**Background**

A maker of network switches wants two SFP+ modules above one another in the width of one. It needs a stacked 2x1 SFP+ cage with its board connector: a shielded socket fitted to a finished main board. Users swap modules from the front, under power and without tools.

**Goals**

- 200,000 a year, at a factory cost of 3 US dollars or less.
- One 10 Gb/s lane each way per port, in pairs of 90 to 110 ohms.
- Supply contacts carry 0.5 A at 3.3 V and lose 20 mV each at most.
- At least 0.3 N on every card pad.
- Contacts and guides alone ask 18 N at most to insert a module and 12.5 N to withdraw it, for 100 swaps.
- A latched module withstands a 90 N pull. Once its bail releases it, it must not catch again.

**Constraints**

- Ports to INF-8074i and SFF-8432: 14.0 x 8.95 mm, either way up. The module ends 47.5 mm behind the mouth. Its latch post is 2.65 x 2.6 x 0.65 mm, with its shoulder 2.5 mm behind the mouth.
- Card to SFF-8071: 9.2 mm wide, 0.9 to 1.1 mm thick, ten pads a side at 0.8 mm pitch.
- Panel opening 15.5 x 25.8 mm, up to 0.14 mm off centre, its middle 12.65 mm above the board. The panel is 0.8 to 2.6 mm thick, centred 4 mm behind the mouth. The shell must touch all four edges.
- Board 1.57 mm or thicker, already soldered, not to be heated again. It has 24 plated ground holes of 1.05 mm, 40 plated contact holes of 0.46 ±0.05 mm in four rows 2.6 mm apart, a signal pair's two holes 0.75 mm before and behind the row, and two locating holes of 1.25 mm. The fitting press gives 1.5 kN from above.
- At most 70 mm deep and 28 g.
- Apart from the mouths, no opening over 3 mm across in top or sides.
- The host's air must carry off 1.5 W per module, from -40 to +85 °C.

The designer's answer:

**Two latches and no room under the floor**

The panel fixes the outside. Its opening is 25.8 mm high, and I want about 0.5 mm above and below for something springy, so the shell is 24.8 mm high. Two ports of 8.95 and two sheets of 0.25 leave 6.4 mm between the ports.

An SFP module has its latch post on its underside. If both modules sit the same way up, the lower latch lies in the floor. A latch tongue that stands 0.7 mm into the port and is pushed 1.5 mm to release ends 0.8 mm below the floor's plane. The panel's edge is only 0.5 mm under the shell there, so the tongue would hit it. The brief allows either way up, so I turn the lower module over. Both latches then work into the 6.4 mm between the ports, which becomes a hollow divider: one strip folded into a U, with a tongue in each deck.

Each tongue is 5 mm wide and free for 12.3 mm from the hole's front edge to its root. At 1.5 mm of travel the stress is 1.5 x 193,000 x 0.25 x 1.5 / 12.3² = 720 MPa. Annealed stainless would take a set, so the divider is 304 rolled half-hard, which yields at about 760. Only 5% is left, so 100 releases must show that the tongue takes no set. The force is about 3 N. The post drops into a triangular hole whose front edge is 2.3 mm behind the mouth, 0.2 ahead of the post's shoulder.

A released module must also move, or the tongue springs back round the post. Two leaf springs at the back of each port press on the module's end. I estimate 13 N for the pair with the module fully home. Card friction is at most about 5 N, so the springs move the module about 0.7 mm and the post comes to rest on solid metal ahead of the hole.

**The shell**

Between the 14.0 mm port and the 15.5 mm opening there is 0.75 mm a side. Sheet of 0.25 leaves 0.5 for contact with the panel. Sheet of 0.4 would leave 0.35, and over some 5,200 mm² of shell it would add 0.15 x 5,200 x 0.0087 = 6.8 g, taking 23 g past the 28 g limit.

I compare tinned steel with nickel silver. Steel strip is cheaper, but stamping bares its edges, so the bent shells would need plating afterwards. Nickel silver can be used bare, which saves that operation and serves the cost aim. At 200,000 a year the sheet parts come from progressive dies, which ask for inside bends of at least 0.2 mm and reliefs beside the tabs.

The shell is a body (roof and two walls), a bottom plate and a rear cover. The cover is separate because the connector slides in from behind. Thirteen catches lanced out of the body hold plate, cover and panel springs. Each rises 1.25 x tan 11° = 0.24 mm, about one thickness, and ends in a square edge.

Could the panel fingers be cut from the shell itself? A finger has 2.55 mm from root to crest and is pressed in by 0.28 mm. At 0.25 thick that gives 1.5 x 110,000 x 0.25 x 0.28 / 2.55² = 1,780 MPa, far past yield. At 0.05 thick it is a fifth of that. So the fingers sit on two separate collar halves of 0.05 mm phosphor bronze in extra-spring temper, bought tinned: twenty fingers, on all four sides.

**Forty paths round a corner**

The board can't be heated, so every joint is a press fit. The 24 shell pins have eyes 1.2 mm wide for holes of 1.05. The contact tails have eyes of 0.56 for holes of 0.46.

Each contact runs back from its card, turns down and ends in the board. The contact holes span 9.3 mm from front to back, so one block behind the ports serves both, and the product is 62.5 mm deep.

I can put a signal pair in one plane, one contact above the other, or side by side in neighbouring planes. In one plane, the two lowest contacts differ by about 4 mm in length. At roughly 6 ps/mm that is 24 ps, a quarter of a bit at 10 Gb/s. Side by side they are equal. So I use ten flat wafers at 0.8 mm pitch, each moulded over four contacts, in the order G S S G S S G S S G. The runs lie in air windows, with 0.2 mm of air beside each edge, to raise the pairs towards 100 ohms.

The contacts are 0.2 mm phosphor bronze, gold on the beams for 100 swaps and tinned on the tails. A beam reaches 8.45 mm from its wafer. Facing beams stand 0.26 mm apart, so a 1.0 mm card spreads each by 0.37, which gives about 0.7 N. At the root that is 0.7 x 8.45 / (0.2 x 0.72² / 6) = 340 MPa, of 450. A 1.1 mm card lying against one side takes it to about 440, a thin margin that needs a test. The longest supply contact has runs 0.6 wide and about 28 milliohms in its metal: 14 mV at 0.5 A.

For housing and wafers I weigh LCP against 40% glass-filled PPS. LCP fills thin walls more easily, and the walls between beam channels are only 0.38 mm. PPS costs less, and no soldering heat asks for more. I take PPS for the cost aim, with LCP as the fallback if those walls don't fill. The wafers are insert-moulded on the reel. The housing is injection-moulded, drawn along the card slots, with slides above and below.

**Pressing it home**

I estimate at most 31 N for a shell pin and 10 N for a tail: 24 x 31 + 40 x 10 = 1,140 N. A thin roof can't carry that alone, so the housing has a flat top under the roof and its ceiling bears on the wafers. A toe at its front presses on the bends of the bottom plate's three pins. The press tool is stepped for the cover's top flap. Two pegs find their holes first.

**Order of assembly**

The body's walls are spread and the divider's straight tabs set into their slits. The bottom plate snaps on from below, and its nose is laser-welded to the walls. The collar halves slide on from the front. The eight divider tabs are folded flat, the front four over the collars too, and the collars are spot-welded between the finger roots.

Separately, the ten wafers are pressed together by their studs and pushed into the housing until they latch. The four kick-out springs go in from the front. The connector slides into the shell from behind, on two guide tabs, and the rear cover snaps on.

**Check against the brief**

- **Ports, depth, mass:** met, at 14.0 x 8.95 mm, 62.5 mm of 70 and 23 g of 28.
- **Cost:** not costed. Pieces and assembly must be priced against the 3 dollars before release. Bare nickel silver, PPS, one wafer outline and one spring for four places serve it.
- **Pad force:** missed with a thin, tilted card, otherwise to be tested, also at 85 °C. A 0.9 mm card lying flat against the far side of its slot still spreads the beam by 0.18 mm, which gives 0.34 N, but one tilted along the slot's draft spreads it by only 0.15 mm, for about 0.29 N of the 0.3 asked. The slots must taper less, from a mouth under 1.28 mm high to the same inner end.
- **Supply loss:** 14 mV in the metal, which leaves 6 mV for the touching point. To be tested.
- **Insertion and withdrawal:** about 11 N and 5 N estimated. To be tested, with the 100 swaps. The hand also feels the kick-out springs, so the push rises to about 5 + 13 = 18 N as the module comes home.
- **90 N pull:** to be tested. The strip beside the latch hole carries 90 / (1.8 x 0.25) = 200 MPa, but the hole's sharp front corners will yield locally. If four tabs share the load, each presses its slit's end with at least 22.5 / (0.25 x 0.25) = 360 MPa, over the shell's yield of about 350, so the slits will be marked. That stays open: each deck needs more tabs to share the pull.
- **No catching again:** to be tested. I estimate 0.7 mm of movement.
- **Pairs:** an estimated 100 ohms along the runs, still to be simulated and measured, but an estimated 85 at the card pads. Missed there. It should still serve 10 Gb/s, which is to be tested. Slimmer beams would raise the figure, but the pad force has nothing to spare, so I ask the buyer before release: may 85 ohms stand over the length of the pads if that test passes? I claim nothing for 25 Gb/s.
- **Panel:** all four sides are touched. With the opening 0.14 mm off centre, the far fingers are still pressed in by 0.28 - 0.14 = 0.14 mm, and the worst finger reaches an estimated 740 MPa of 800. That margin is thin and needs a test.
- **Press:** 1,140 N of 1,500 by estimate. To be tested.
- **Board:** the eyes of pins and tails are widest 0.9 and 0.7 mm below its top, well inside 1.57 mm. The tails' grip in holes of 0.41 to 0.51 mm is to be tested.
- **Openings:** met, with none over 3 mm. The vents are 1.3 mm. Each guide tab leaves a window in the wall, backed only by plastic, and a tab 3.3 mm wide would make it 3.9 mm long. So the tabs are 1.7 mm wide, and their windows of 2.3 x 1.8 mm measure √(2.3² + 1.8²) = 2.92 mm from corner to corner. Whether so small a tab still guides the connector and holds it up to the roof has to be tested.
- **Cooling and temperature range:** to be tested. Ten vents in each wall let air through the divider.

design.py (build123d, millimetres) builds the pieces and their assembly, and ends with product, the parts list, where each made piece names the folder of its shop programs. Its other words: bodies: what moves as one, the first standing still; joins: how the copies of a body hold; flexible: thin and springy; order: each copy with the way it comes from, and how far; show: about six seconds of the product at work; stands: false if it is held, hung or bolted down; mounted: what a wall, door or bench holds; set: formed after fitting; part_of: the larger machine; limbs: a latch, tab or flap that bends as part of its piece; yearly: how many are made in a year; spec: the ratings, loads, sizes and flows of such a product.

FILE: design.py
"""Stacked 2x1 SFP+ cage with its press-fit connector.

In each piece x runs from the mouth into the ports. Body, plate, cover and connector have z = 0 at the cage's
underside; divider, collars and springs are built about their half height. The assembly turns the mouths to -y.
"""
from math import ceil, radians, sqrt, tan

from build123d import *


# Cage body; the ports are the SFP cage of INF-8074i
T, BEND_R = 0.25, 0.2
PORT_W, PORT_H, PORT_L, DIVIDER_H, LENGTH = 14.0, 8.95, 48.8, 6.4, 62.5
HALF_W, WALL_Y = PORT_W / 2 + T, PORT_W / 2 + T / 2
MID = T + PORT_H + DIVIDER_H / 2
HEIGHT = 2 * MID
BODY_L, WALL_FOOT = LENGTH - T - 0.15, T + BEND_R  # the walls' edges clear the bends of cover and plate
VENT_D, VENT_X, VENT_PITCH, VENT_ROW = 1.3, 40.4, 4.0, 2.15
GUIDE_X, GUIDE_W, GUIDE_Z, GUIDE_REACH, GUIDE_WINDOW_H = 52.05, 1.7, 19.8, 1.15, 1.8  # the window stays under 3 from corner to corner
LUG_H, PLAY, SNUG, RELIEF, PUNCH_R = 1.6, 0.1, 0.05, 0.3, 0.12

# Cage pins, for plated holes of 1.05; their shoulders and the housing stand on the board, STANDOFF under the cage
STANDOFF, SHOULDER_W = 0.25, 1.9
CAGE_PIN = dict(eye=(1.2, 1.7), slot=(0.55, 1.1), eye_z=-1.15, stem=(0.8, 0.48), tip_z=-2.7)
FRONT_PINS = [11.1 + 7.9 * i for i in range(5)]
REAR_PINS = [50.5 + 3.5 * i for i in range(4)]

# Catches lanced out of the body, and their windows
CATCH_W, CATCH_L, CATCH_RISE = 1.8, 1.25, 11  # the free edge rises one thickness, so that nothing slips under it
WINDOW_W, WINDOW_L = CATCH_W + 2 * PLAY, CATCH_L + 2 * PLAY
COLLAR_CATCH_X, COLLAR_CATCH_Z = 9.65, 5.85
COVER_CATCH_X, COVER_CATCH_Z = 60.6, 6.4
PLATE_CATCH_X, PLATE_CATCH_Z = (26.0, 40.3), 1.9

# Bottom plate
PLATE_L, PLATE_NOSE_W, PLATE_END_W, PIN_SLOT_Y = 49.5, 14.2, 12.4, 6.85
FLANGE_X, FLANGE_H, FLANGE_CHAMFER = (12.15, 48.6), 3.0, 1.4
EAR_W, EAR_H = 3.8, 4.0
SEAT_X, SEAT_W = 40.8, 1.2  # the seat ends short of the flange's bend
PLATE_PIN_X, PLATE_PIN_PITCH, PLATE_WINDOW = 47.9, 3.6, (4.2, 1.9)

# Rear cover
FLAP_L, FLAP_MITRE, COVER_PIN_PITCH = 3.6, 2.75, 3.9

# Divider; each latch takes the SFP module's post of 2.65 x 2.6 x 0.65, whose shoulder stops 2.5 behind the mouth
DIVIDER_L, TONGUE_ROOT = PORT_L - PLAY, 14.0
DIVIDER_W = PORT_W + 0.02  # the folded tabs draw the walls tight against its edges
DECK_Z = (DIVIDER_H - T) / 2
TAB_X = {-1: (16.25, 31.5), 1: (12.05, 25.15)}
TAB_W, TAB_R, TAB_KNEE, TAB_TIP_L, TAB_TIP_ANGLE = 1.8, 0.2, 0.4, 0.5, 68
TONGUE_W, TONGUE_RISE = 5.0, 0.7
NOTCH_W, NOTCH_H = TONGUE_W + 2 * RELIEF, 0.9  # deep enough for the post at the die's tolerance
LIP_X, LIP_ANGLE, LIP_R = (0.95, 1.7), 50, 0.5  # the lip begins under the port's floor, behind the front face's bend
HOLE_X, HOLE_W, HOLE_L = 2.3, 3.2, 3.25

# EMI collar; a panel opening of 15.5 x 25.8 presses each finger in by 0.28, and may stand 0.14 off centre
COLLAR_T = 0.05  # thin enough for the short fingers to stay elastic
COLLAR_R, COLLAR_X, SEAM = 0.3, (0.55, 10.1), 0.1
WING_H, WING_PAST_TAB = 5.0, 2.05
FINGER_X, FINGER_Z, FINGER_R = (1.45, 2.8, 4.0, 5.8), (0, 0.55, 0.75, 0.15), 0.6
FINGER_SLIT, FINGER_WINDOW_X = 0.35, (0.95, 6.9)
TOP_PITCH, SIDE_PITCH, SIDE_FINGERS_Z = 3.25, 3.7, 6.05

# Kick-out springs, two to a port
KICK_T, KICK_H, KICK_Y, KICK_Z = 0.3, 2.5, 6.2, 9.8
KICK_ARM = [(48.2, KICK_Y), (46.9, 3.1), (46.1, 2.1), (46.1, 0.7)]  # a stroke short enough to stay elastic
KICK_TAPER, TANG_X, TANG_BARB = (1.0, 2.9), (56.5, 61.0), 0.04

# Housing; the card slots are those of SFF-8071, for a card of 9.2 x 1.0 in a module that floats in its port
PITCH, ROW_SHIFT = 0.8, 0.2  # seen from the mouth, a card's upper pads lie to the left (+y) and its lower pads to the right, either way up
CARD_Z = [MID + side * (DIVIDER_H / 2 + 2.9) for side in (-1, 1)]
SLOT_W, SLOT_H, SLOT_X, SLOT_LEAD = 9.45, 1.28, (38.8, 44.9), 0.7
NOSE_W, NOSE_H, NOSE_SHIFT, BOSS_X = 11.2, 4.8, 0.2, 46.9  # shifted to the divider, to clear the module's shoulder 1.75 over its card
CHANNEL_W, CHANNEL_H, FUNNEL_W, FUNNEL_L, BEAM_ROOM_H = 0.42, 2.9, 0.6, 0.5, 2.8
HOUSING_X, HOUSING_W, HOUSING_H, DRAFT = (PORT_L, LENGTH - T - PLAY), 13.9, HEIGHT - T, 0.5
GROOVE_Z, GROOVE_DEPTH = (GUIDE_Z - 1, GUIDE_Z + SNUG), GUIDE_REACH + 0.15  # the guides hold the housing up to the roof
RECESS_Z, RECESS_DEPTH, RECESS_END = (4.9, 17.8), 1.6, 60.5
KICK_ROOM_DEPTH, TANG_LIP, RAIL_H = 2.4, 0.6, 1.2
PEG_X, PEG_Y, PEG_D, PEG_L = 50.3, 4.75, 1.15, 3.2
TOE_H = 0.9  # under the lower kick-out springs
POCKET_X, POCKET_L, POCKET_DEPTH = (52.55, 56.35), 2.7, 0.7

# Wafers: G for ground, A and B for the two sides of a pair
WAFERS, WAFER_X, WAFER_FOOT = "GABGABGABG", (49.95, 61.7), -0.1
WAFER_Y = {kind: [(4.5 - i) * PITCH for i, k in enumerate(WAFERS) if k == kind] for kind in "GAB"}
STACK_W = len(WAFERS) * PITCH
ROOM_W = STACK_W + 0.15
WAFER_H, KEY_X, KEY_H, HEEL_H, GATE_ROOM = 22.7, 48.2, 3.4, 8.0, 0.3
STUD_X, STUD_D, STUD_H, STUD_GRIP = (51.5, 61.15), 0.7, 0.35, 0.03  # square studs, whose corners crush in round sockets, join the ten into one block
ARM_X, ARM_H, ARM_GAP, BARB_X, BARB_H = 51.5, 0.8, 1.0, (57.6, 59.0), 0.4
AIR_X, AIR_PITCH, AIR_SIDE, BRIDGE_L = 2.0, 5.0, 0.2, 1.0  # air round the runs brings each pair to 100 ohms

# Contacts, of C51100 strip; the card spreads each beam by 0.37, and by 0.18 at least
CONTACT_T, BEAM_Z, BEAM_H, BEAM_TIP_H = 0.2, 1.0, 0.75, 0.36
TOUCH_X, TOUCH_GAP, JOG_X, JOG_R = 41.5, 0.26, (47.6, 48.6), 0.8
RUN_W, RUN_R, FAN_Z = {"G": 0.8, "A": 0.6, "B": 0.6}, (1.1, 2.5, 4.0, 5.5), 1.9
TAIL_X, TAIL_PITCH, TAIL_SHIFT = 51.95, 2.6, {"G": 0, "A": 0.75, "B": -0.75}
FOOT_W, FOOT_Z = {"G": 2.15, "A": 0.7, "B": 0.7}, (SNUG - STANDOFF, 0.4)

# Tails, for plated holes of 0.46 +-0.05: the slot runs on until the solid metal passes the smallest hole
TAIL = dict(eye=(0.56, 1.3), slot=(0.22, 1.0), eye_z=-0.95, stem=(0.34, 0.24), tip_z=-1.8, oval=True)

FROM_LEFT, FROM_BELOW = (Align.MIN, Align.CENTER), (Align.CENTER, Align.MIN)


def facing(origin, along, normal):
    return Location(Plane(origin, x_dir=along, z_dir=normal))


# Each catch lies on the sheet's middle plane: x runs from its root to its free edge, z points outward
COLLAR_CATCHES = [facing((COLLAR_CATCH_X, s * WALL_Y, MID + k * COLLAR_CATCH_Z), (1, 0, 0), (0, s, 0)) for s in (-1, 1) for k in (-1, 1)]
PLATE_CATCHES = [facing((x, s * WALL_Y, PLATE_CATCH_Z), (0, 0, 1), (0, s, 0)) for s in (-1, 1) for x in PLATE_CATCH_X]
COVER_CATCHES = [facing((COVER_CATCH_X, s * WALL_Y, MID + k * COVER_CATCH_Z), (-1, 0, 0), (0, s, 0)) for s in (-1, 1) for k in (-1, 1)]
COVER_CATCHES += [facing((COVER_CATCH_X, 0, HEIGHT - T / 2), (-1, 0, 0), (0, 0, 1))]
CATCHES = COLLAR_CATCHES + PLATE_CATCHES + COVER_CATCHES


def bent_strip(plane, middle_line, inner_radii, thickness, width):
    """Sheet bent along a line on the plane, half of its width to each side."""
    with BuildPart() as strip:
        with BuildSketch(plane):
            with BuildLine():
                FilletPolyline(*middle_line, radius=[r + thickness / 2 for r in inner_radii])
            trace(line_width=thickness)
        extrude(amount=width / 2, both=True, dir=plane.z_dir)
    return strip.part


def needle(shoulder_w, shoulder_z, eye, slot, eye_z, stem, tip_z, oval=False):
    """An eye-of-needle pin under its shoulder."""
    (low, high), (neck, tip) = shoulder_z, stem
    with BuildSketch() as pin:
        Polygon((-neck / 2, low), (-tip / 2, tip_z), (tip / 2, tip_z), (neck / 2, low), align=None)
        fillet(pin.vertices().group_by(Axis.Y)[0], tip / 3)
        with Locations((0, low)):
            Rectangle(shoulder_w, high - low, align=FROM_BELOW)
        with Locations((0, eye_z)):
            Ellipse(eye[0] / 2, eye[1] / 2)
            if oval:
                Ellipse(slot[0] / 2, slot[1] / 2, mode=Mode.SUBTRACT)
            else:
                SlotOverall(slot[1], slot[0], rotation=90, mode=Mode.SUBTRACT)
    return pin.sketch


def catch_windows(catches):
    with BuildPart() as windows:
        with Locations(*catches), Locations((SNUG - PLAY, 0)):  # most of the play lies behind the root
            Box(WINDOW_L, WINDOW_W, 4 * T)
    return windows.part


def make_body():
    pin = needle(SHOULDER_W, (-STANDOFF, WALL_FOOT), **CAGE_PIN)
    roof, guide_z, guide_root = HEIGHT - T / 2, GUIDE_Z - T / 2, GUIDE_Z - T - BEND_R
    lift = CATCH_L * tan(radians(CATCH_RISE))
    with BuildPart() as catch:
        with BuildSketch(Plane.XZ):
            Polygon((-CATCH_L / 2, -T / 2), (CATCH_L / 2, lift - T / 2), (CATCH_L / 2, lift + T / 2), (-CATCH_L / 2, T / 2), align=None)
        extrude(amount=CATCH_W / 2, both=True)
    with BuildPart() as body:
        add(bent_strip(Plane.YZ.offset(BODY_L / 2), [(-WALL_Y, WALL_FOOT), (-WALL_Y, roof), (WALL_Y, roof), (WALL_Y, WALL_FOOT)], [BEND_R] * 2, T, BODY_L))
        for side in (-1, 1):
            wall = Plane.XZ.offset(-side * WALL_Y)
            with BuildSketch(wall):  # pins, the foot that stands on the bottom plate, the rear skirt, and the lug for the cover
                with Locations(*[(x, 0) for x in FRONT_PINS + REAR_PINS]):
                    add(pin)
                for start, length in ((0, FRONT_PINS[0]), (PLATE_L, BODY_L - PLATE_L)):
                    with Locations((start, T)):
                        Rectangle(length, BEND_R, align=Align.MIN)
                with Locations((BODY_L, MID)):
                    Rectangle(LENGTH - BODY_L, LUG_H, align=FROM_LEFT)
            extrude(amount=T / 2, both=True)
            with BuildSketch(wall):  # vents, slits for the divider's tabs, and the guide's window
                with Locations((VENT_X, MID)):
                    with GridLocations(VENT_PITCH, 0, 4, 1):
                        Circle(VENT_D / 2)
                    with GridLocations(VENT_PITCH, 2 * VENT_ROW, 3, 2):
                        Circle(VENT_D / 2)
                with Locations(*[(x, MID + k * DECK_Z) for x in TAB_X[side] for k in (-1, 1)]):
                    RectangleRounded(TAB_W + 2 * PLAY, T + PLAY, PUNCH_R)
                with Locations((GUIDE_X, guide_root - RELIEF)):
                    RectangleRounded(GUIDE_W + 2 * RELIEF, GUIDE_WINDOW_H, PUNCH_R, align=FROM_BELOW)
            extrude(amount=T, both=True, mode=Mode.SUBTRACT)
            guide = [(side * WALL_Y, guide_root - RELIEF), (side * WALL_Y, guide_z), (side * (HALF_W - GUIDE_REACH), guide_z)]
            add(bent_strip(Plane.YZ.offset(GUIDE_X), guide, [BEND_R], T, GUIDE_W))
        with Locations(*CATCHES):
            Box(CATCH_L, CATCH_W, 2 * T, mode=Mode.SUBTRACT)
            add(catch.part)
    return body.part


def make_bottom_plate():
    y, (front, rear) = HALF_W + T / 2, FLANGE_X
    window_l, window_w = PLATE_WINDOW
    neck = window_w - 2 * T
    with BuildPart() as plate:
        add(bent_strip(Plane.YZ.offset((front + rear) / 2), [(-y, EAR_H), (-y, T / 2), (y, T / 2), (y, EAR_H)], [BEND_R] * 2, T, rear - front))
        with BuildSketch(Plane.XZ):  # flanges with their ears
            Polygon((front, 0), (rear, 0), (rear, FLANGE_H), (front + FLANGE_CHAMFER, FLANGE_H), (front, FLANGE_H - FLANGE_CHAMFER), align=None)
            with Locations(*[(x, 0) for x in PLATE_CATCH_X]):
                Rectangle(EAR_W, EAR_H, align=FROM_BELOW)
            fillet(vertices().filter_by(lambda v: v.Y > T), 0.2)
        extrude(amount=PORT_W, both=True, mode=Mode.INTERSECT)
        add(catch_windows(PLATE_CATCHES), mode=Mode.SUBTRACT)
        with BuildSketch():  # nose and rear end
            Rectangle(front, PLATE_NOSE_W, align=FROM_LEFT)
            Rectangle(PLATE_L, PLATE_END_W, align=FROM_LEFT)
        extrude(amount=T)
        with BuildSketch():  # slots through the bends, for the walls' pins and round their seats
            with Locations(*[(x, PIN_SLOT_Y) for x in FRONT_PINS]):
                RectangleRounded(SHOULDER_W + 2 * PLAY, 1, PUNCH_R, align=FROM_BELOW)
            with Locations((SEAT_X + SEAT_W / 2 - RELIEF / 2, PIN_SLOT_Y)):
                RectangleRounded(2 * SEAT_W + RELIEF, 1, PUNCH_R, align=FROM_BELOW)
            mirror(about=Plane.XZ)
        extrude(amount=WALL_FOOT, mode=Mode.SUBTRACT)
        with Locations((SEAT_X, 0, T / 2)):
            Box(SEAT_W, PORT_W, T)
        root = PLATE_PIN_X + T / 2 + BEND_R + T
        with BuildSketch():  # windows that the three pins are bent out of
            with Locations((root - window_l / 2, 0)), GridLocations(0, PLATE_PIN_PITCH, 1, 3):
                RectangleRounded(window_l, window_w, 0.2)
        extrude(amount=T, mode=Mode.SUBTRACT)
        with GridLocations(0, PLATE_PIN_PITCH, 1, 3):
            add(bent_strip(Plane.XZ, [(root, T / 2), (PLATE_PIN_X, T / 2), (PLATE_PIN_X, -STANDOFF)], [BEND_R], T, neck))
        with BuildSketch(Plane.YZ.offset(PLATE_PIN_X)):
            with GridLocations(PLATE_PIN_PITCH, 0, 3, 1):
                add(needle(neck, (-STANDOFF, -BEND_R), **CAGE_PIN))
        extrude(amount=T / 2, both=True)
    return plate.part


def make_rear_cover():
    back, tip, y = LENGTH - T / 2, LENGTH - FLAP_L, HALF_W + T / 2
    bend_x, top, top_w = LENGTH - T - BEND_R, HEIGHT - BEND_R - PLAY, PORT_W - PLAY
    with BuildPart() as cover:
        add(bent_strip(Plane.XY.offset((T / 2 + top) / 2), [(tip, -y), (back, -y), (back, y), (tip, y)], [BEND_R] * 2, T, top - T / 2))
        with BuildSketch(Plane.XZ):  # mitres of the side flaps
            Polygon((tip, top - FLAP_MITRE), (bend_x, top), (tip, top), align=None)
        extrude(amount=PORT_W, both=True, mode=Mode.SUBTRACT)
        add(bent_strip(Plane.XZ, [(back, MID), (back, HEIGHT + T / 2), (tip, HEIGHT + T / 2)], [BEND_R], T, top_w))
        with BuildSketch(Plane.XY.offset(HEIGHT)):  # mitres of the top flap
            Polygon((tip, top_w / 2 - FLAP_MITRE), (bend_x, top_w / 2), (tip, top_w / 2), align=None)
            mirror(about=Plane.XZ)
        extrude(amount=T, mode=Mode.SUBTRACT)
        add(catch_windows(COVER_CATCHES), mode=Mode.SUBTRACT)
        with Locations((LENGTH, 0, MID)), GridLocations(0, 2 * y, 1, 2):  # slots through the bends, for the body's lugs
            Box(2 * (LENGTH - bend_x), 2 * (y - PORT_W / 2 + PLAY), LUG_H + 2 * PLAY, mode=Mode.SUBTRACT)
        with BuildSketch(Plane.YZ.offset(back)):
            with GridLocations(COVER_PIN_PITCH, 0, 3, 1):
                add(needle(SHOULDER_W, (-STANDOFF, T), **CAGE_PIN))
        extrude(amount=T / 2, both=True)
    return cover.part


def make_tab(wall_y, folded):
    """A tab on the divider's +y edge: straight as stamped, or folded down over a wall whose outside is at wall_y."""
    edge, bend_y = DIVIDER_W / 2, wall_y + T / 2
    neck = bent_strip(Plane.YZ, [(edge, 0), (bend_y, 0), (bend_y, -TAB_KNEE)], [TAB_R], T, TAB_W)
    neck_l = neck.volume / (T * TAB_W)
    with BuildPart() as tab:
        if folded:
            add(neck)
            tip = Plane((0, bend_y, -TAB_KNEE), x_dir=(1, 0, 0), z_dir=(0, 1, 0))
        else:
            with Locations((0, edge + neck_l / 2)):
                Box(TAB_W, neck_l, T)
            tip = Plane((0, edge + neck_l, 0))
        with BuildSketch(tip):
            Trapezoid(TAB_W, TAB_TIP_L, TAB_TIP_ANGLE, align=FROM_BELOW)
        extrude(amount=T / 2, both=True)
    return tab.part


def make_divider(folded=True):
    tip, crest = LIP_X
    tip_z = TONGUE_RISE - (crest - tip) * tan(radians(LIP_ANGLE))
    slit_end = TONGUE_ROOT + 2 * RELIEF
    with BuildPart() as tongue:
        line = [(slit_end, 0), (TONGUE_ROOT - RELIEF, 0), (crest, TONGUE_RISE), (tip, tip_z)]
        add(bent_strip(Plane.XZ, [(x, DECK_Z + z) for x, z in line], [4 * T, LIP_R], T, TONGUE_W))
        with BuildSketch() as hole:
            Polygon((HOLE_X, -HOLE_W / 2), (HOLE_X + HOLE_L, 0), (HOLE_X, HOLE_W / 2), align=None)
            fillet(hole.vertices(), PUNCH_R)
        extrude(amount=DIVIDER_H, mode=Mode.SUBTRACT)
    with BuildPart() as divider:
        add(bent_strip(Plane.XZ, [(DIVIDER_L, DECK_Z), (T / 2, DECK_Z), (T / 2, -DECK_Z), (DIVIDER_L, -DECK_Z)], [T] * 2, T, DIVIDER_W))
        with Locations((0, 0, DIVIDER_H / 2), (0, 0, -DIVIDER_H / 2)):
            Box(2 * slit_end, NOTCH_W, 2 * NOTCH_H, mode=Mode.SUBTRACT)
        add(tongue.part)
        add(tongue.part, rotation=(180, 0, 0))
        for side, places in TAB_X.items():
            for x, wall_y in zip(places, (HALF_W + COLLAR_T, HALF_W)):  # the front tabs also hold the collars' wings
                with Locations((x, 0, DECK_Z), (x, 0, -DECK_Z)):
                    add(make_tab(wall_y, folded), rotation=(0, 0, 0 if side > 0 else 180))
    return divider.part


def make_finger(width):
    """An arched finger on the middle plane of the collar's sheet. Its tip comes down on the cage as the panel presses it."""
    with BuildPart() as finger:
        add(bent_strip(Plane.XZ, [(COLLAR_X[0], 0), *zip(FINGER_X, FINGER_Z)], [FINGER_R] * 3, COLLAR_T, width))
        fillet(finger.faces().sort_by(Axis.X)[-1].edges().sort_by(SortBy.LENGTH)[:2], FINGER_R)
    return finger.part

def make_upper_collar():
    y, top, (front, rear) = HALF_W + COLLAR_T / 2, MID + COLLAR_T / 2, COLLAR_X
    start, end = FINGER_WINDOW_X
    root = start + FINGER_SLIT / 2
    combs = [(Plane.XY.offset(top), 4, TOP_PITCH)]
    combs += [(Plane((0, s * y, SIDE_FINGERS_Z), x_dir=(1, 0, 0), z_dir=(0, s, 0)), 3, SIDE_PITCH) for s in (-1, 1)]
    with BuildPart() as collar:
        add(bent_strip(Plane.YZ.offset((front + rear) / 2), [(-y, SEAM / 2), (-y, top), (y, top), (y, SEAM / 2)], [COLLAR_R] * 2, COLLAR_T, rear - front))
        for side, (tab_x, _) in TAB_X.items():
            with BuildSketch(Plane.XZ.offset(-side * y)):  # wing, slotted for the divider's tab
                wing_x = tab_x + WING_PAST_TAB
                Polygon((rear, SEAM / 2), (wing_x, SEAM / 2), (wing_x, WING_H), (rear, MID - COLLAR_R - PLAY), align=None)
                with Locations((tab_x - TAB_W / 2 - PLAY, DECK_Z)):
                    RectangleRounded(2 * WING_PAST_TAB, 2 * T, PUNCH_R, align=FROM_LEFT, mode=Mode.SUBTRACT)
            extrude(amount=COLLAR_T / 2, both=True)
        with Locations((0, 0, -MID)):
            add(catch_windows(COLLAR_CATCHES), mode=Mode.SUBTRACT)
        for plane, count, pitch in combs:
            with BuildSketch(plane):
                with Locations((root, 0)):
                    RectangleRounded(end - root, count * pitch + FINGER_SLIT, PUNCH_R, align=FROM_LEFT)
                with Locations((start, 0)), GridLocations(0, pitch, 1, count + 1):  # round ends of the slits
                    SlotOverall(FINGER_X[1] - start, FINGER_SLIT, align=FROM_LEFT)
            extrude(amount=COLLAR_T, both=True, mode=Mode.SUBTRACT)
            with Locations(plane), GridLocations(0, pitch, 1, count):
                add(make_finger(pitch - FINGER_SLIT))
    return collar.part


def make_lower_collar():
    return mirror(make_upper_collar(), Plane.XY)

def make_kick_spring():
    """Tang, leg and arm. The tip is under half as high, so that the two tips of a port lie at different heights."""
    knee, elbow = map(Vector, KICK_ARM[:2])
    start, end = KICK_TAPER
    half, barb_x = KICK_H / 2, sum(TANG_X) / 2
    with BuildPart() as spring:
        add(bent_strip(Plane.XY, [(TANG_X[1], KICK_Y), *KICK_ARM], [4 * KICK_T] * 3, KICK_T, KICK_H))
        chamfer(spring.faces().sort_by(Axis.X)[-1].edges().filter_by(Axis.Y), RELIEF)
        with BuildSketch(Plane(knee, x_dir=elbow - knee, z_dir=(elbow - knee).cross(Vector(0, 0, 1)))):
            Polygon((start, half), (end, -PLAY), (KICK_Y, -PLAY), (KICK_Y, half), align=None)
        extrude(amount=KICK_H, both=True, mode=Mode.SUBTRACT)
        with BuildSketch(Plane.XZ.offset(-KICK_Y)):  # barbs
            Polygon((barb_x, -half - TANG_BARB), (barb_x + 1, -half), (barb_x + 1, half), (barb_x, half + TANG_BARB), align=None)
        extrude(amount=KICK_T / 2, both=True)
    return spring.part


def drafted(width, height, length, angle=DRAFT):
    """A block that narrows along z."""
    with BuildPart() as block:
        with BuildSketch():
            Rectangle(width, height)
        extrude(amount=length, taper=angle)
    return block.part


def forward(x, z):
    return facing((x, 0, z), (0, -1, 0), (-1, 0, 0))


def rearward(x, z):
    return facing((x, 0, z), (0, 1, 0), (1, 0, 0))


def card_slot(z):
    return rearward(SLOT_X[0], z) * drafted(SLOT_W, SLOT_H, SLOT_X[1] - SLOT_X[0])


def make_housing():
    front, rear = HOUSING_X
    mouth, floor = SLOT_X
    room_x, slope = WAFER_X[0], 2 * tan(radians(DRAFT))
    rows = [(up * ROW_SHIFT, up * CHANNEL_H / 4) for up in (-1, 1)]
    with BuildPart() as housing:
        with BuildSketch(Plane.XY.offset(-STANDOFF)):  # it stands on the board, and its flat top takes the press through the cage's roof
            with Locations((rear, 0)):
                Trapezoid(HOUSING_W, rear - front, 90 - DRAFT, rotation=90, align=FROM_BELOW)
        extrude(amount=HOUSING_H + STANDOFF)
        fillet(housing.edges().group_by(Axis.Z)[-1].sort_by(Axis.X)[:3], 2 * BEND_R)  # leads in, and clears the body's bends
        with Locations(forward(rear, 0)):
            add(drafted(ROOM_W + slope * (rear - room_x), 2 * WAFER_H + slope * (rear - room_x), rear - room_x), mode=Mode.SUBTRACT)
        with BuildSketch(Plane.XY.offset(-STANDOFF)):  # rails without draft, which grip the wafers just above their tails
            Polygon((room_x, STACK_W / 2), (WAFER_X[1], STACK_W / 2), (rear, STACK_W / 2 + RELIEF), (room_x, STACK_W / 2 + RELIEF), align=None)
            mirror(about=Plane.XZ)
        extrude(amount=RAIL_H)
        with Locations(forward(rear, MID)), Locations((-ROOM_W / 2, 0)):  # groove for the first wafer's studs
            add(drafted(2 * (STUD_H + PLAY), 2 * STUD_D, rear - STUD_X[0] + STUD_D), mode=Mode.SUBTRACT)
        with Locations(forward(front, T + TOE_H / 2)):  # toe that presses the bottom plate's three pins into the board
            add(drafted(NOSE_W, TOE_H, front - PLATE_PIN_X))
        chamfer(housing.edges().group_by(Axis.X)[0], 0.2)
        with Locations(forward(front, CARD_Z[0] + NOSE_SHIFT), forward(front, CARD_Z[1] - NOSE_SHIFT)):  # card noses
            add(drafted(NOSE_W, NOSE_H, front - mouth))
        chamfer(housing.edges().group_by(Axis.X)[0], 0.2)
        with Locations(forward(front, MID)):  # tapered boss that finds and carries the divider's decks
            add(drafted(NOSE_W, DIVIDER_H - 2 * T - SNUG, front - BOSS_X, 10))
        with Locations(forward(room_x, MID)):  # seat of the wafers' keys, with room for their gate stubs
            add(drafted(ROOM_W, KEY_H + SNUG, room_x - KEY_X + GATE_ROOM), mode=Mode.SUBTRACT)
        with Locations(*[forward(room_x, z) for z in CARD_Z]):  # rooms for the beams
            add(drafted(ROOM_W, BEAM_ROOM_H, room_x - floor), mode=Mode.SUBTRACT)
        add([card_slot(z) for z in CARD_Z], mode=Mode.SUBTRACT)
        with Locations(*[rearward(mouth, z) for z in CARD_Z]):  # the card's lead-in, and a channel for each beam
            add(drafted(SLOT_W + SLOT_LEAD, SLOT_H + SLOT_LEAD, SLOT_LEAD, 30), mode=Mode.SUBTRACT)
            with Locations(*rows), GridLocations(PITCH, 0, len(WAFERS), 1):
                add(drafted(CHANNEL_W, CHANNEL_H / 2, floor - FUNNEL_L - mouth), mode=Mode.SUBTRACT)
        for z, up in ((z, up) for z in CARD_Z for up in (-1, 1)):
            with BuildSketch(Plane.XY.offset(z)):  # funnels that lead the beams into their channels
                with Locations((floor, up * ROW_SHIFT)), GridLocations(0, PITCH, 1, len(WAFERS)):
                    Trapezoid(FUNNEL_W, FUNNEL_L, 76, rotation=90, align=FROM_BELOW)
            extrude(amount=up * (BEAM_ROOM_H / 2 - SNUG), mode=Mode.SUBTRACT)
        pockets = [(GROOVE_Z, GROOVE_DEPTH, GUIDE_X + GUIDE_W / 2 + SNUG), (RECESS_Z, RECESS_DEPTH, RECESS_END)]
        for z in (MID - KICK_Z, MID + KICK_Z):
            pockets += [((z - KICK_H / 2 - PLAY, z + KICK_H / 2 + PLAY), KICK_ROOM_DEPTH, TANG_X[0]),
                        ((z - KICK_H / 2 + TANG_LIP, z + KICK_H / 2 - TANG_LIP), HALF_W - KICK_Y, TANG_X[1])]
        for (low, high), depth, end in pockets:  # grooves for the guides, cored cheeks, and rooms for the springs' legs
            with Locations(rearward(front, (low + high) / 2)), GridLocations(2 * HALF_W, 0, 2, 1):
                add(drafted(2 * depth, high - low, end - front), mode=Mode.SUBTRACT)
        corners = housing.edges().filter_by(Axis.Z).filter_by_position(Axis.X, front - SNUG, front + SNUG)
        chamfer(corners.filter_by(lambda edge: abs(edge.center().Y) < HALF_W - KICK_ROOM_DEPTH + SNUG), 0.5)  # the springs' knees swing in here
        with Locations(rearward(front, sum(GROOVE_Z) / 2)), GridLocations(2 * HALF_W, 0, 2, 1):  # lead-ins for the guides
            add(drafted(2 * (GROOVE_DEPTH + RELIEF), GROOVE_Z[1] - GROOVE_Z[0] + 2 * RELIEF, 2 * RELIEF, 30), mode=Mode.SUBTRACT)
        with Locations(rearward(TANG_X[1], MID)), GridLocations(2 * KICK_Y, 2 * KICK_Z, 2, 2):  # slots that grip the springs' tangs
            Box(KICK_T, KICK_H, TANG_X[1] - TANG_X[0], align=(Align.CENTER, Align.CENTER, Align.MAX), mode=Mode.SUBTRACT)
        with Locations((sum(BARB_X) / 2, 0, HOUSING_H)):  # window for the wafers' barbs
            Box(BARB_X[1] - BARB_X[0] + 2 * SNUG, ROOM_W, 2 * (HOUSING_H - WAFER_H), mode=Mode.SUBTRACT)
        with Locations((rear, 0, HOUSING_H)):  # recess for the gate's stub
            Box(2 * GATE_ROOM, ROOM_W / 2, 2 * (HOUSING_H - WAFER_H), mode=Mode.SUBTRACT)
        Box(2 * (PLATE_L + PLAY), HOUSING_W, 2 * T, mode=Mode.SUBTRACT)  # step that lies on the bottom plate
        with BuildSketch(Plane.XY.offset(-STANDOFF)):  # pockets underneath
            with Locations(*[(x, PEG_Y) for x in POCKET_X]):
                Rectangle(POCKET_L, HALF_W, align=FROM_BELOW)
            mirror(about=Plane.XZ)
        extrude(amount=POCKET_DEPTH, mode=Mode.SUBTRACT)
        with Locations((PEG_X, PEG_Y, 0), (PEG_X, -PEG_Y, 0)):
            Cone((PEG_D - slope * PEG_L) / 2, PEG_D / 2, PEG_L, align=(Align.CENTER, Align.CENTER, Align.MAX))
        chamfer(housing.edges().group_by(Axis.Z)[0], 0.25)
    return housing.part


def run_line(row):
    """A contact's quarter turn through its wafer. Rows count from the lowest beam, which has the foremost tail."""
    x, z = TAIL_X + row * TAIL_PITCH, CARD_Z[row // 2] + (-1, 1)[row % 2] * BEAM_Z
    with BuildLine() as run:
        FilletPolyline((WAFER_X[0], z), (x, z), (x, FAN_Z), radius=RUN_R[row])
    return run.wire()


def make_contact(kind, row):
    """Beam, run and tail, on the middle plane of their wafer. A pair runs side by side, equally long, and fans out to its tails."""
    card, up, half = CARD_Z[row // 2], (-1, 1)[row % 2], RUN_W[kind] / 2
    run_x = TAIL_X + row * TAIL_PITCH
    tail_x = run_x + TAIL_SHIFT[kind]
    touch, knee, tip, anchor = TOUCH_GAP / 2 - 0.04, SLOT_H / 2 - PLAY, SLOT_H / 2, WAFER_X[0] + 0.6  # the tip lies behind the slot's wall
    beam = [(anchor, BEAM_Z - BEAM_H / 2), (TOUCH_X + 1, knee), (TOUCH_X, touch), (TOUCH_X - 1.2, tip), (TOUCH_X - 1.1, tip + 0.2),
            (TOUCH_X, touch + BEAM_TIP_H + 0.05), (TOUCH_X + 0.95, knee + BEAM_TIP_H), (anchor, BEAM_Z + BEAM_H / 2)]
    jog = [(TOUCH_X - 2, up * ROW_SHIFT), (JOG_X[0], up * ROW_SHIFT), (JOG_X[1], 0), (LENGTH, 0)]
    with BuildPart() as contact:
        with BuildSketch(Plane.XZ) as outline:
            Polygon(*[(x, card + up * z) for x, z in beam[::-up]], align=None)
            fillet(outline.vertices().sort_by_distance((TOUCH_X, card))[0], 0.4)
            fillet(outline.vertices().sort_by(Axis.X)[:2], 0.08)
            trace(run_line(row), RUN_W[kind])
            Polygon((tail_x - half, FOOT_Z[1]), (tail_x + half, FOOT_Z[1]), (run_x + half, FAN_Z), (run_x - half, FAN_Z), align=None)
            with Locations((tail_x, 0)):
                add(needle(FOOT_W[kind], FOOT_Z, **TAIL))
        extrude(amount=PITCH, both=True)
        add(bent_strip(Plane.XY, jog, [JOG_R] * 2, CONTACT_T, 2 * HEIGHT), mode=Mode.INTERSECT)  # jogged onto the card's pad
    return contact.part


def make_wafer(kind):
    front, rear = WAFER_X
    post_x, arm_z = BARB_X[1] + ARM_GAP, WAFER_H - ARM_H - ARM_GAP / 2
    with BuildPart() as wafer:
        with BuildSketch(Plane.XZ) as outline:
            # The top bears on the housing's ceiling, before and behind the tails, to press them in
            Polygon((front, WAFER_FOOT), (rear, WAFER_FOOT), (rear, WAFER_H + (rear - front) * tan(radians(DRAFT))), (front, WAFER_H), align=None)
            chamfer(outline.vertices().group_by(Axis.X)[0].sort_by(Axis.Y)[-1], RELIEF)
            with Locations((KEY_X, MID)):  # key
                Rectangle(front - KEY_X, KEY_H, align=FROM_LEFT)
            chamfer(outline.vertices().group_by(Axis.X)[0], 0.3)
            with Locations((rear, MID)):  # heel that the rear cover stops
                Trapezoid(HEEL_H, LENGTH - T - SNUG - rear, 45, rotation=-90, align=FROM_BELOW)
            with Locations((ARM_X, arm_z)):  # latch arm and its barb
                SlotOverall(post_x - ARM_X, ARM_GAP, align=FROM_LEFT, mode=Mode.SUBTRACT)
            with Locations((BARB_X[1], arm_z)):
                Rectangle(ARM_GAP, 2 * ARM_H, align=Align.MIN, mode=Mode.SUBTRACT)
            Polygon((BARB_X[0], WAFER_H), (BARB_X[1], WAFER_H), (BARB_X[1], WAFER_H + BARB_H), (BARB_X[1] - 0.4, WAFER_H + BARB_H), align=None)
            for run in map(run_line, range(4)):  # air windows between bridges, where the mould also grips the contact
                count = ceil((run.length - AIR_X) / AIR_PITCH)
                step = (run.length - AIR_X + BRIDGE_L) / count
                for start in (AIR_X + n * step for n in range(count)):
                    trace(run.trim(start / run.length, (start + step - BRIDGE_L) / run.length), RUN_W[kind] + 2 * AIR_SIDE, mode=Mode.SUBTRACT)
        extrude(amount=PITCH / 2, both=True)
        with Locations(*[facing((x, PITCH / 2, MID), (1, 0, 0), (0, 1, 0)) for x in STUD_X]):
            Box(STUD_D / sqrt(2), STUD_D / sqrt(2), 2 * STUD_H)
            with Locations((0, 0, -PITCH)):
                Cylinder((STUD_D - STUD_GRIP) / 2, 2 * (STUD_H + SNUG), mode=Mode.SUBTRACT)
        add([make_contact(kind, row) for row in range(4)], mode=Mode.SUBTRACT)
    return wafer.part


if __name__ == "__main__":
    cage = Location((0, 0, PEG_L), (0, 0, 90))
    seam = cage * Location((0, 0, MID))
    stack = {kind: [cage * Location((0, y, 0)) for y in ys] for kind, ys in WAFER_Y.items()}
    kick_spring = make_kick_spring()
    wafer = {kind: make_wafer(kind) for kind in stack}
    contact = {(kind, row): make_contact(kind, row) for kind in stack for row in range(4)}
    assembly = Compound(children=[
        cage * make_body(),  # Cage body-1
        cage * make_bottom_plate(),  # Bottom plate-1
        cage * make_rear_cover(),  # Rear cover-1
        seam * make_divider(),  # Divider-1
        seam * make_upper_collar(),  # Upper spring collar-1
        seam * make_lower_collar(),  # Lower spring collar-1
        cage * make_housing(),  # Connector housing-1
        *[seam * Location((0, 0, z), (turn, 0, 0)) * kick_spring for z in (-KICK_Z, KICK_Z) for turn in (0, 180)],  # Kick-out spring
        *[place * wafer["G"] for place in stack["G"]],  # Wafer G
        *[place * wafer["A"] for place in stack["A"]],  # Wafer A
        *[place * wafer["B"] for place in stack["B"]],  # Wafer B
        *[place * contact["G", 0] for place in stack["G"]],  # Contact G1
        *[place * contact["G", 1] for place in stack["G"]],  # Contact G2
        *[place * contact["G", 2] for place in stack["G"]],  # Contact G3
        *[place * contact["G", 3] for place in stack["G"]],  # Contact G4
        *[place * contact["A", 0] for place in stack["A"]],  # Contact A1
        *[place * contact["A", 1] for place in stack["A"]],  # Contact A2
        *[place * contact["A", 2] for place in stack["A"]],  # Contact A3
        *[place * contact["A", 3] for place in stack["A"]],  # Contact A4
        *[place * contact["B", 0] for place in stack["B"]],  # Contact B1
        *[place * contact["B", 1] for place in stack["B"]],  # Contact B2
        *[place * contact["B", 2] for place in stack["B"]],  # Contact B3
        *[place * contact["B", 3] for place in stack["B"]],  # Contact B4
    ])

# Each wafer, in the stack's order, with the four contacts that are left of its lead frame once the ties are cut
STACK = [(kind, WAFERS[:n + 1].count(kind)) for n, kind in enumerate(WAFERS)]
MOULDED = {f"Wafer {kind}-{n}": [f"Contact {kind}{row}-{n}" for row in range(1, 5)] for kind, n in STACK}
SPRINGS = [f"Kick-out spring-{n}" for n in range(1, 5)]
PLASTIC = {"material": "PPS-GF40", "finish": "#38383a plastic"}
SHELL = {"material": "nickel silver", "finish": "nickel silver"}
FOIL = {"material": "phosphor bronze", "finish": "tin", "flexible": True}  # pre-tinned C52400 in extra-spring temper, which yields at 800 MPa

product = {
    "name": "Stacked 2x1 SFP+ cage with press-fit connector",
    "yearly": 200000,
    "pieces": {
        "Cage body": {"folder": "cage_body", **SHELL},
        "Bottom plate": {"folder": "bottom_plate", **SHELL},
        "Rear cover": {"folder": "rear_cover", **SHELL},
        "Divider": {"folder": "divider", "material": "stainless steel 304", "finish": "stainless steel", "set": True},
        "Upper spring collar": {"folder": "upper_collar", **FOIL},
        "Lower spring collar": {"folder": "lower_collar", **FOIL},
        "Kick-out spring": {"folder": "kick_spring", "material": "stainless spring steel 301", "finish": "stainless steel", "flexible": True},
        "Connector housing": {"folder": "housing", **PLASTIC},
        **{f"Wafer {kind}": {"folder": f"wafer_{kind.lower()}", **PLASTIC} for kind in WAFER_Y},
        **{f"Contact {kind}{row}": {"folder": f"contact_{kind.lower()}{row}", "material": "phosphor bronze", "finish": "tin"}  # the beams are gold
           for kind in WAFER_Y for row in range(1, 5)},
    },
    "bodies": {"cage": ["Cage body-1"]},
    "joins": [
        ["Divider-1", "Cage body-1", "stake"],  # eight tabs folded over once the collars are on
        *[[piece, "Cage body-1", "snap"] for piece in ("Bottom plate-1", "Rear cover-1", "Upper spring collar-1", "Lower spring collar-1")],
        # Laser spot welds between the fingers' roots take the panel's drag
        ["Upper spring collar-1", "Cage body-1", "weld"], ["Lower spring collar-1", "Cage body-1", "weld"], ["Lower spring collar-1", "Bottom plate-1", "weld"],
        ["Bottom plate-1", "Cage body-1", "weld"],  # laser spots tie the plate's nose to the walls, under the collar
        *[[name, "Connector housing-1", "press"] for name in SPRINGS],
        *[[name, neighbour, "press"] for name, neighbour in zip(MOULDED, list(MOULDED)[1:])],
        *[[name, "Connector housing-1", "snap"] for name in MOULDED],
        *[[name, insert, "overmould"] for name, inserts in MOULDED.items() for insert in inserts],
    ],
    "limbs": [
        {"name": name, "of": "Divider-1", "at": [0, TONGUE_ROOT, PEG_L + MID + up * DECK_Z], "axis": [up, 0, 0], "range": [0, 7],
         "box": [[0, -TONGUE_W / 2 - PLAY, up * (DECK_Z + TONGUE_RISE / 2) - 0.8], [TONGUE_ROOT, TONGUE_W / 2 + PLAY, up * (DECK_Z + TONGUE_RISE / 2) + 0.8]]}
        for name, up in (("upper latch", 1), ("lower latch", -1))
    ],
    "order": [
        {"put": ["Cage body-1"]},
        {"put": ["Divider-1"], "from": [0, 0, -1], "travel": 22},  # a fixture spreads the walls until its straight tabs face their slits
        {"put": ["Bottom plate-1"], "from": [0, 0, -1], "travel": 10},
        {"put": ["Upper spring collar-1"], "from": [0, -1, 0], "travel": 20},
        {"put": ["Lower spring collar-1"], "from": [0, -1, 0], "travel": 20},
        *[{"group": name.lower(), "steps": [{"put": inserts}, {"put": [name], "from": [1, 0, 0], "travel": 2}]} for name, inserts in MOULDED.items()],
        {"group": "stack", "steps": [{"put": ["@" + name.lower()], "from": [1, 0, 0], "travel": 3} for name in MOULDED]},
        {"group": "connector", "steps": [{"put": ["Connector housing-1"]}, {"put": ["@stack"], "from": [0, 1, 0], "travel": 25}, {"put": SPRINGS, "from": [0, -1, 0], "travel": 24}]},
        {"put": ["@connector"], "from": [0, 1, 0], "travel": 26},
        {"put": ["Rear cover-1"], "from": [0, 1, 0], "travel": 6},
    ],
    "show": [
        {"move": {"upper latch": 6.5}, "seconds": 1.2}, {"move": {"upper latch": 0}, "seconds": 0.6},
        {"move": {"lower latch": 6.5}, "seconds": 1.2}, {"move": {"lower latch": 0}, "seconds": 0.6},
        {"move": {"upper latch": 6.5, "lower latch": 6.5}, "seconds": 1.5}, {"move": {"upper latch": 0, "lower latch": 0}, "seconds": 0.9},
    ],
    "stands": False, "mounted": ["Cage body-1"], "part_of": "network switch",  # the board also holds plate, cover, pegs and tails
    "spec": {
        "mates": [["Cage body-1", "SFP cage"]], "size": [None, LENGTH, None], "grams": 23, "volts": 3.3,
        "amps": {f"Contact {kind}{row}-2": 0.5 for kind in "AB" for row in (1, 4)},  # the modules' supply
        "loads": [{"on": "Divider-1", "newtons": 90, "way": [0, -1, 0], "at": [0, HOLE_X, PEG_L + MID + DECK_Z + TONGUE_RISE]}],  # a latched module is pulled; it holds the tongue flat
    },
}
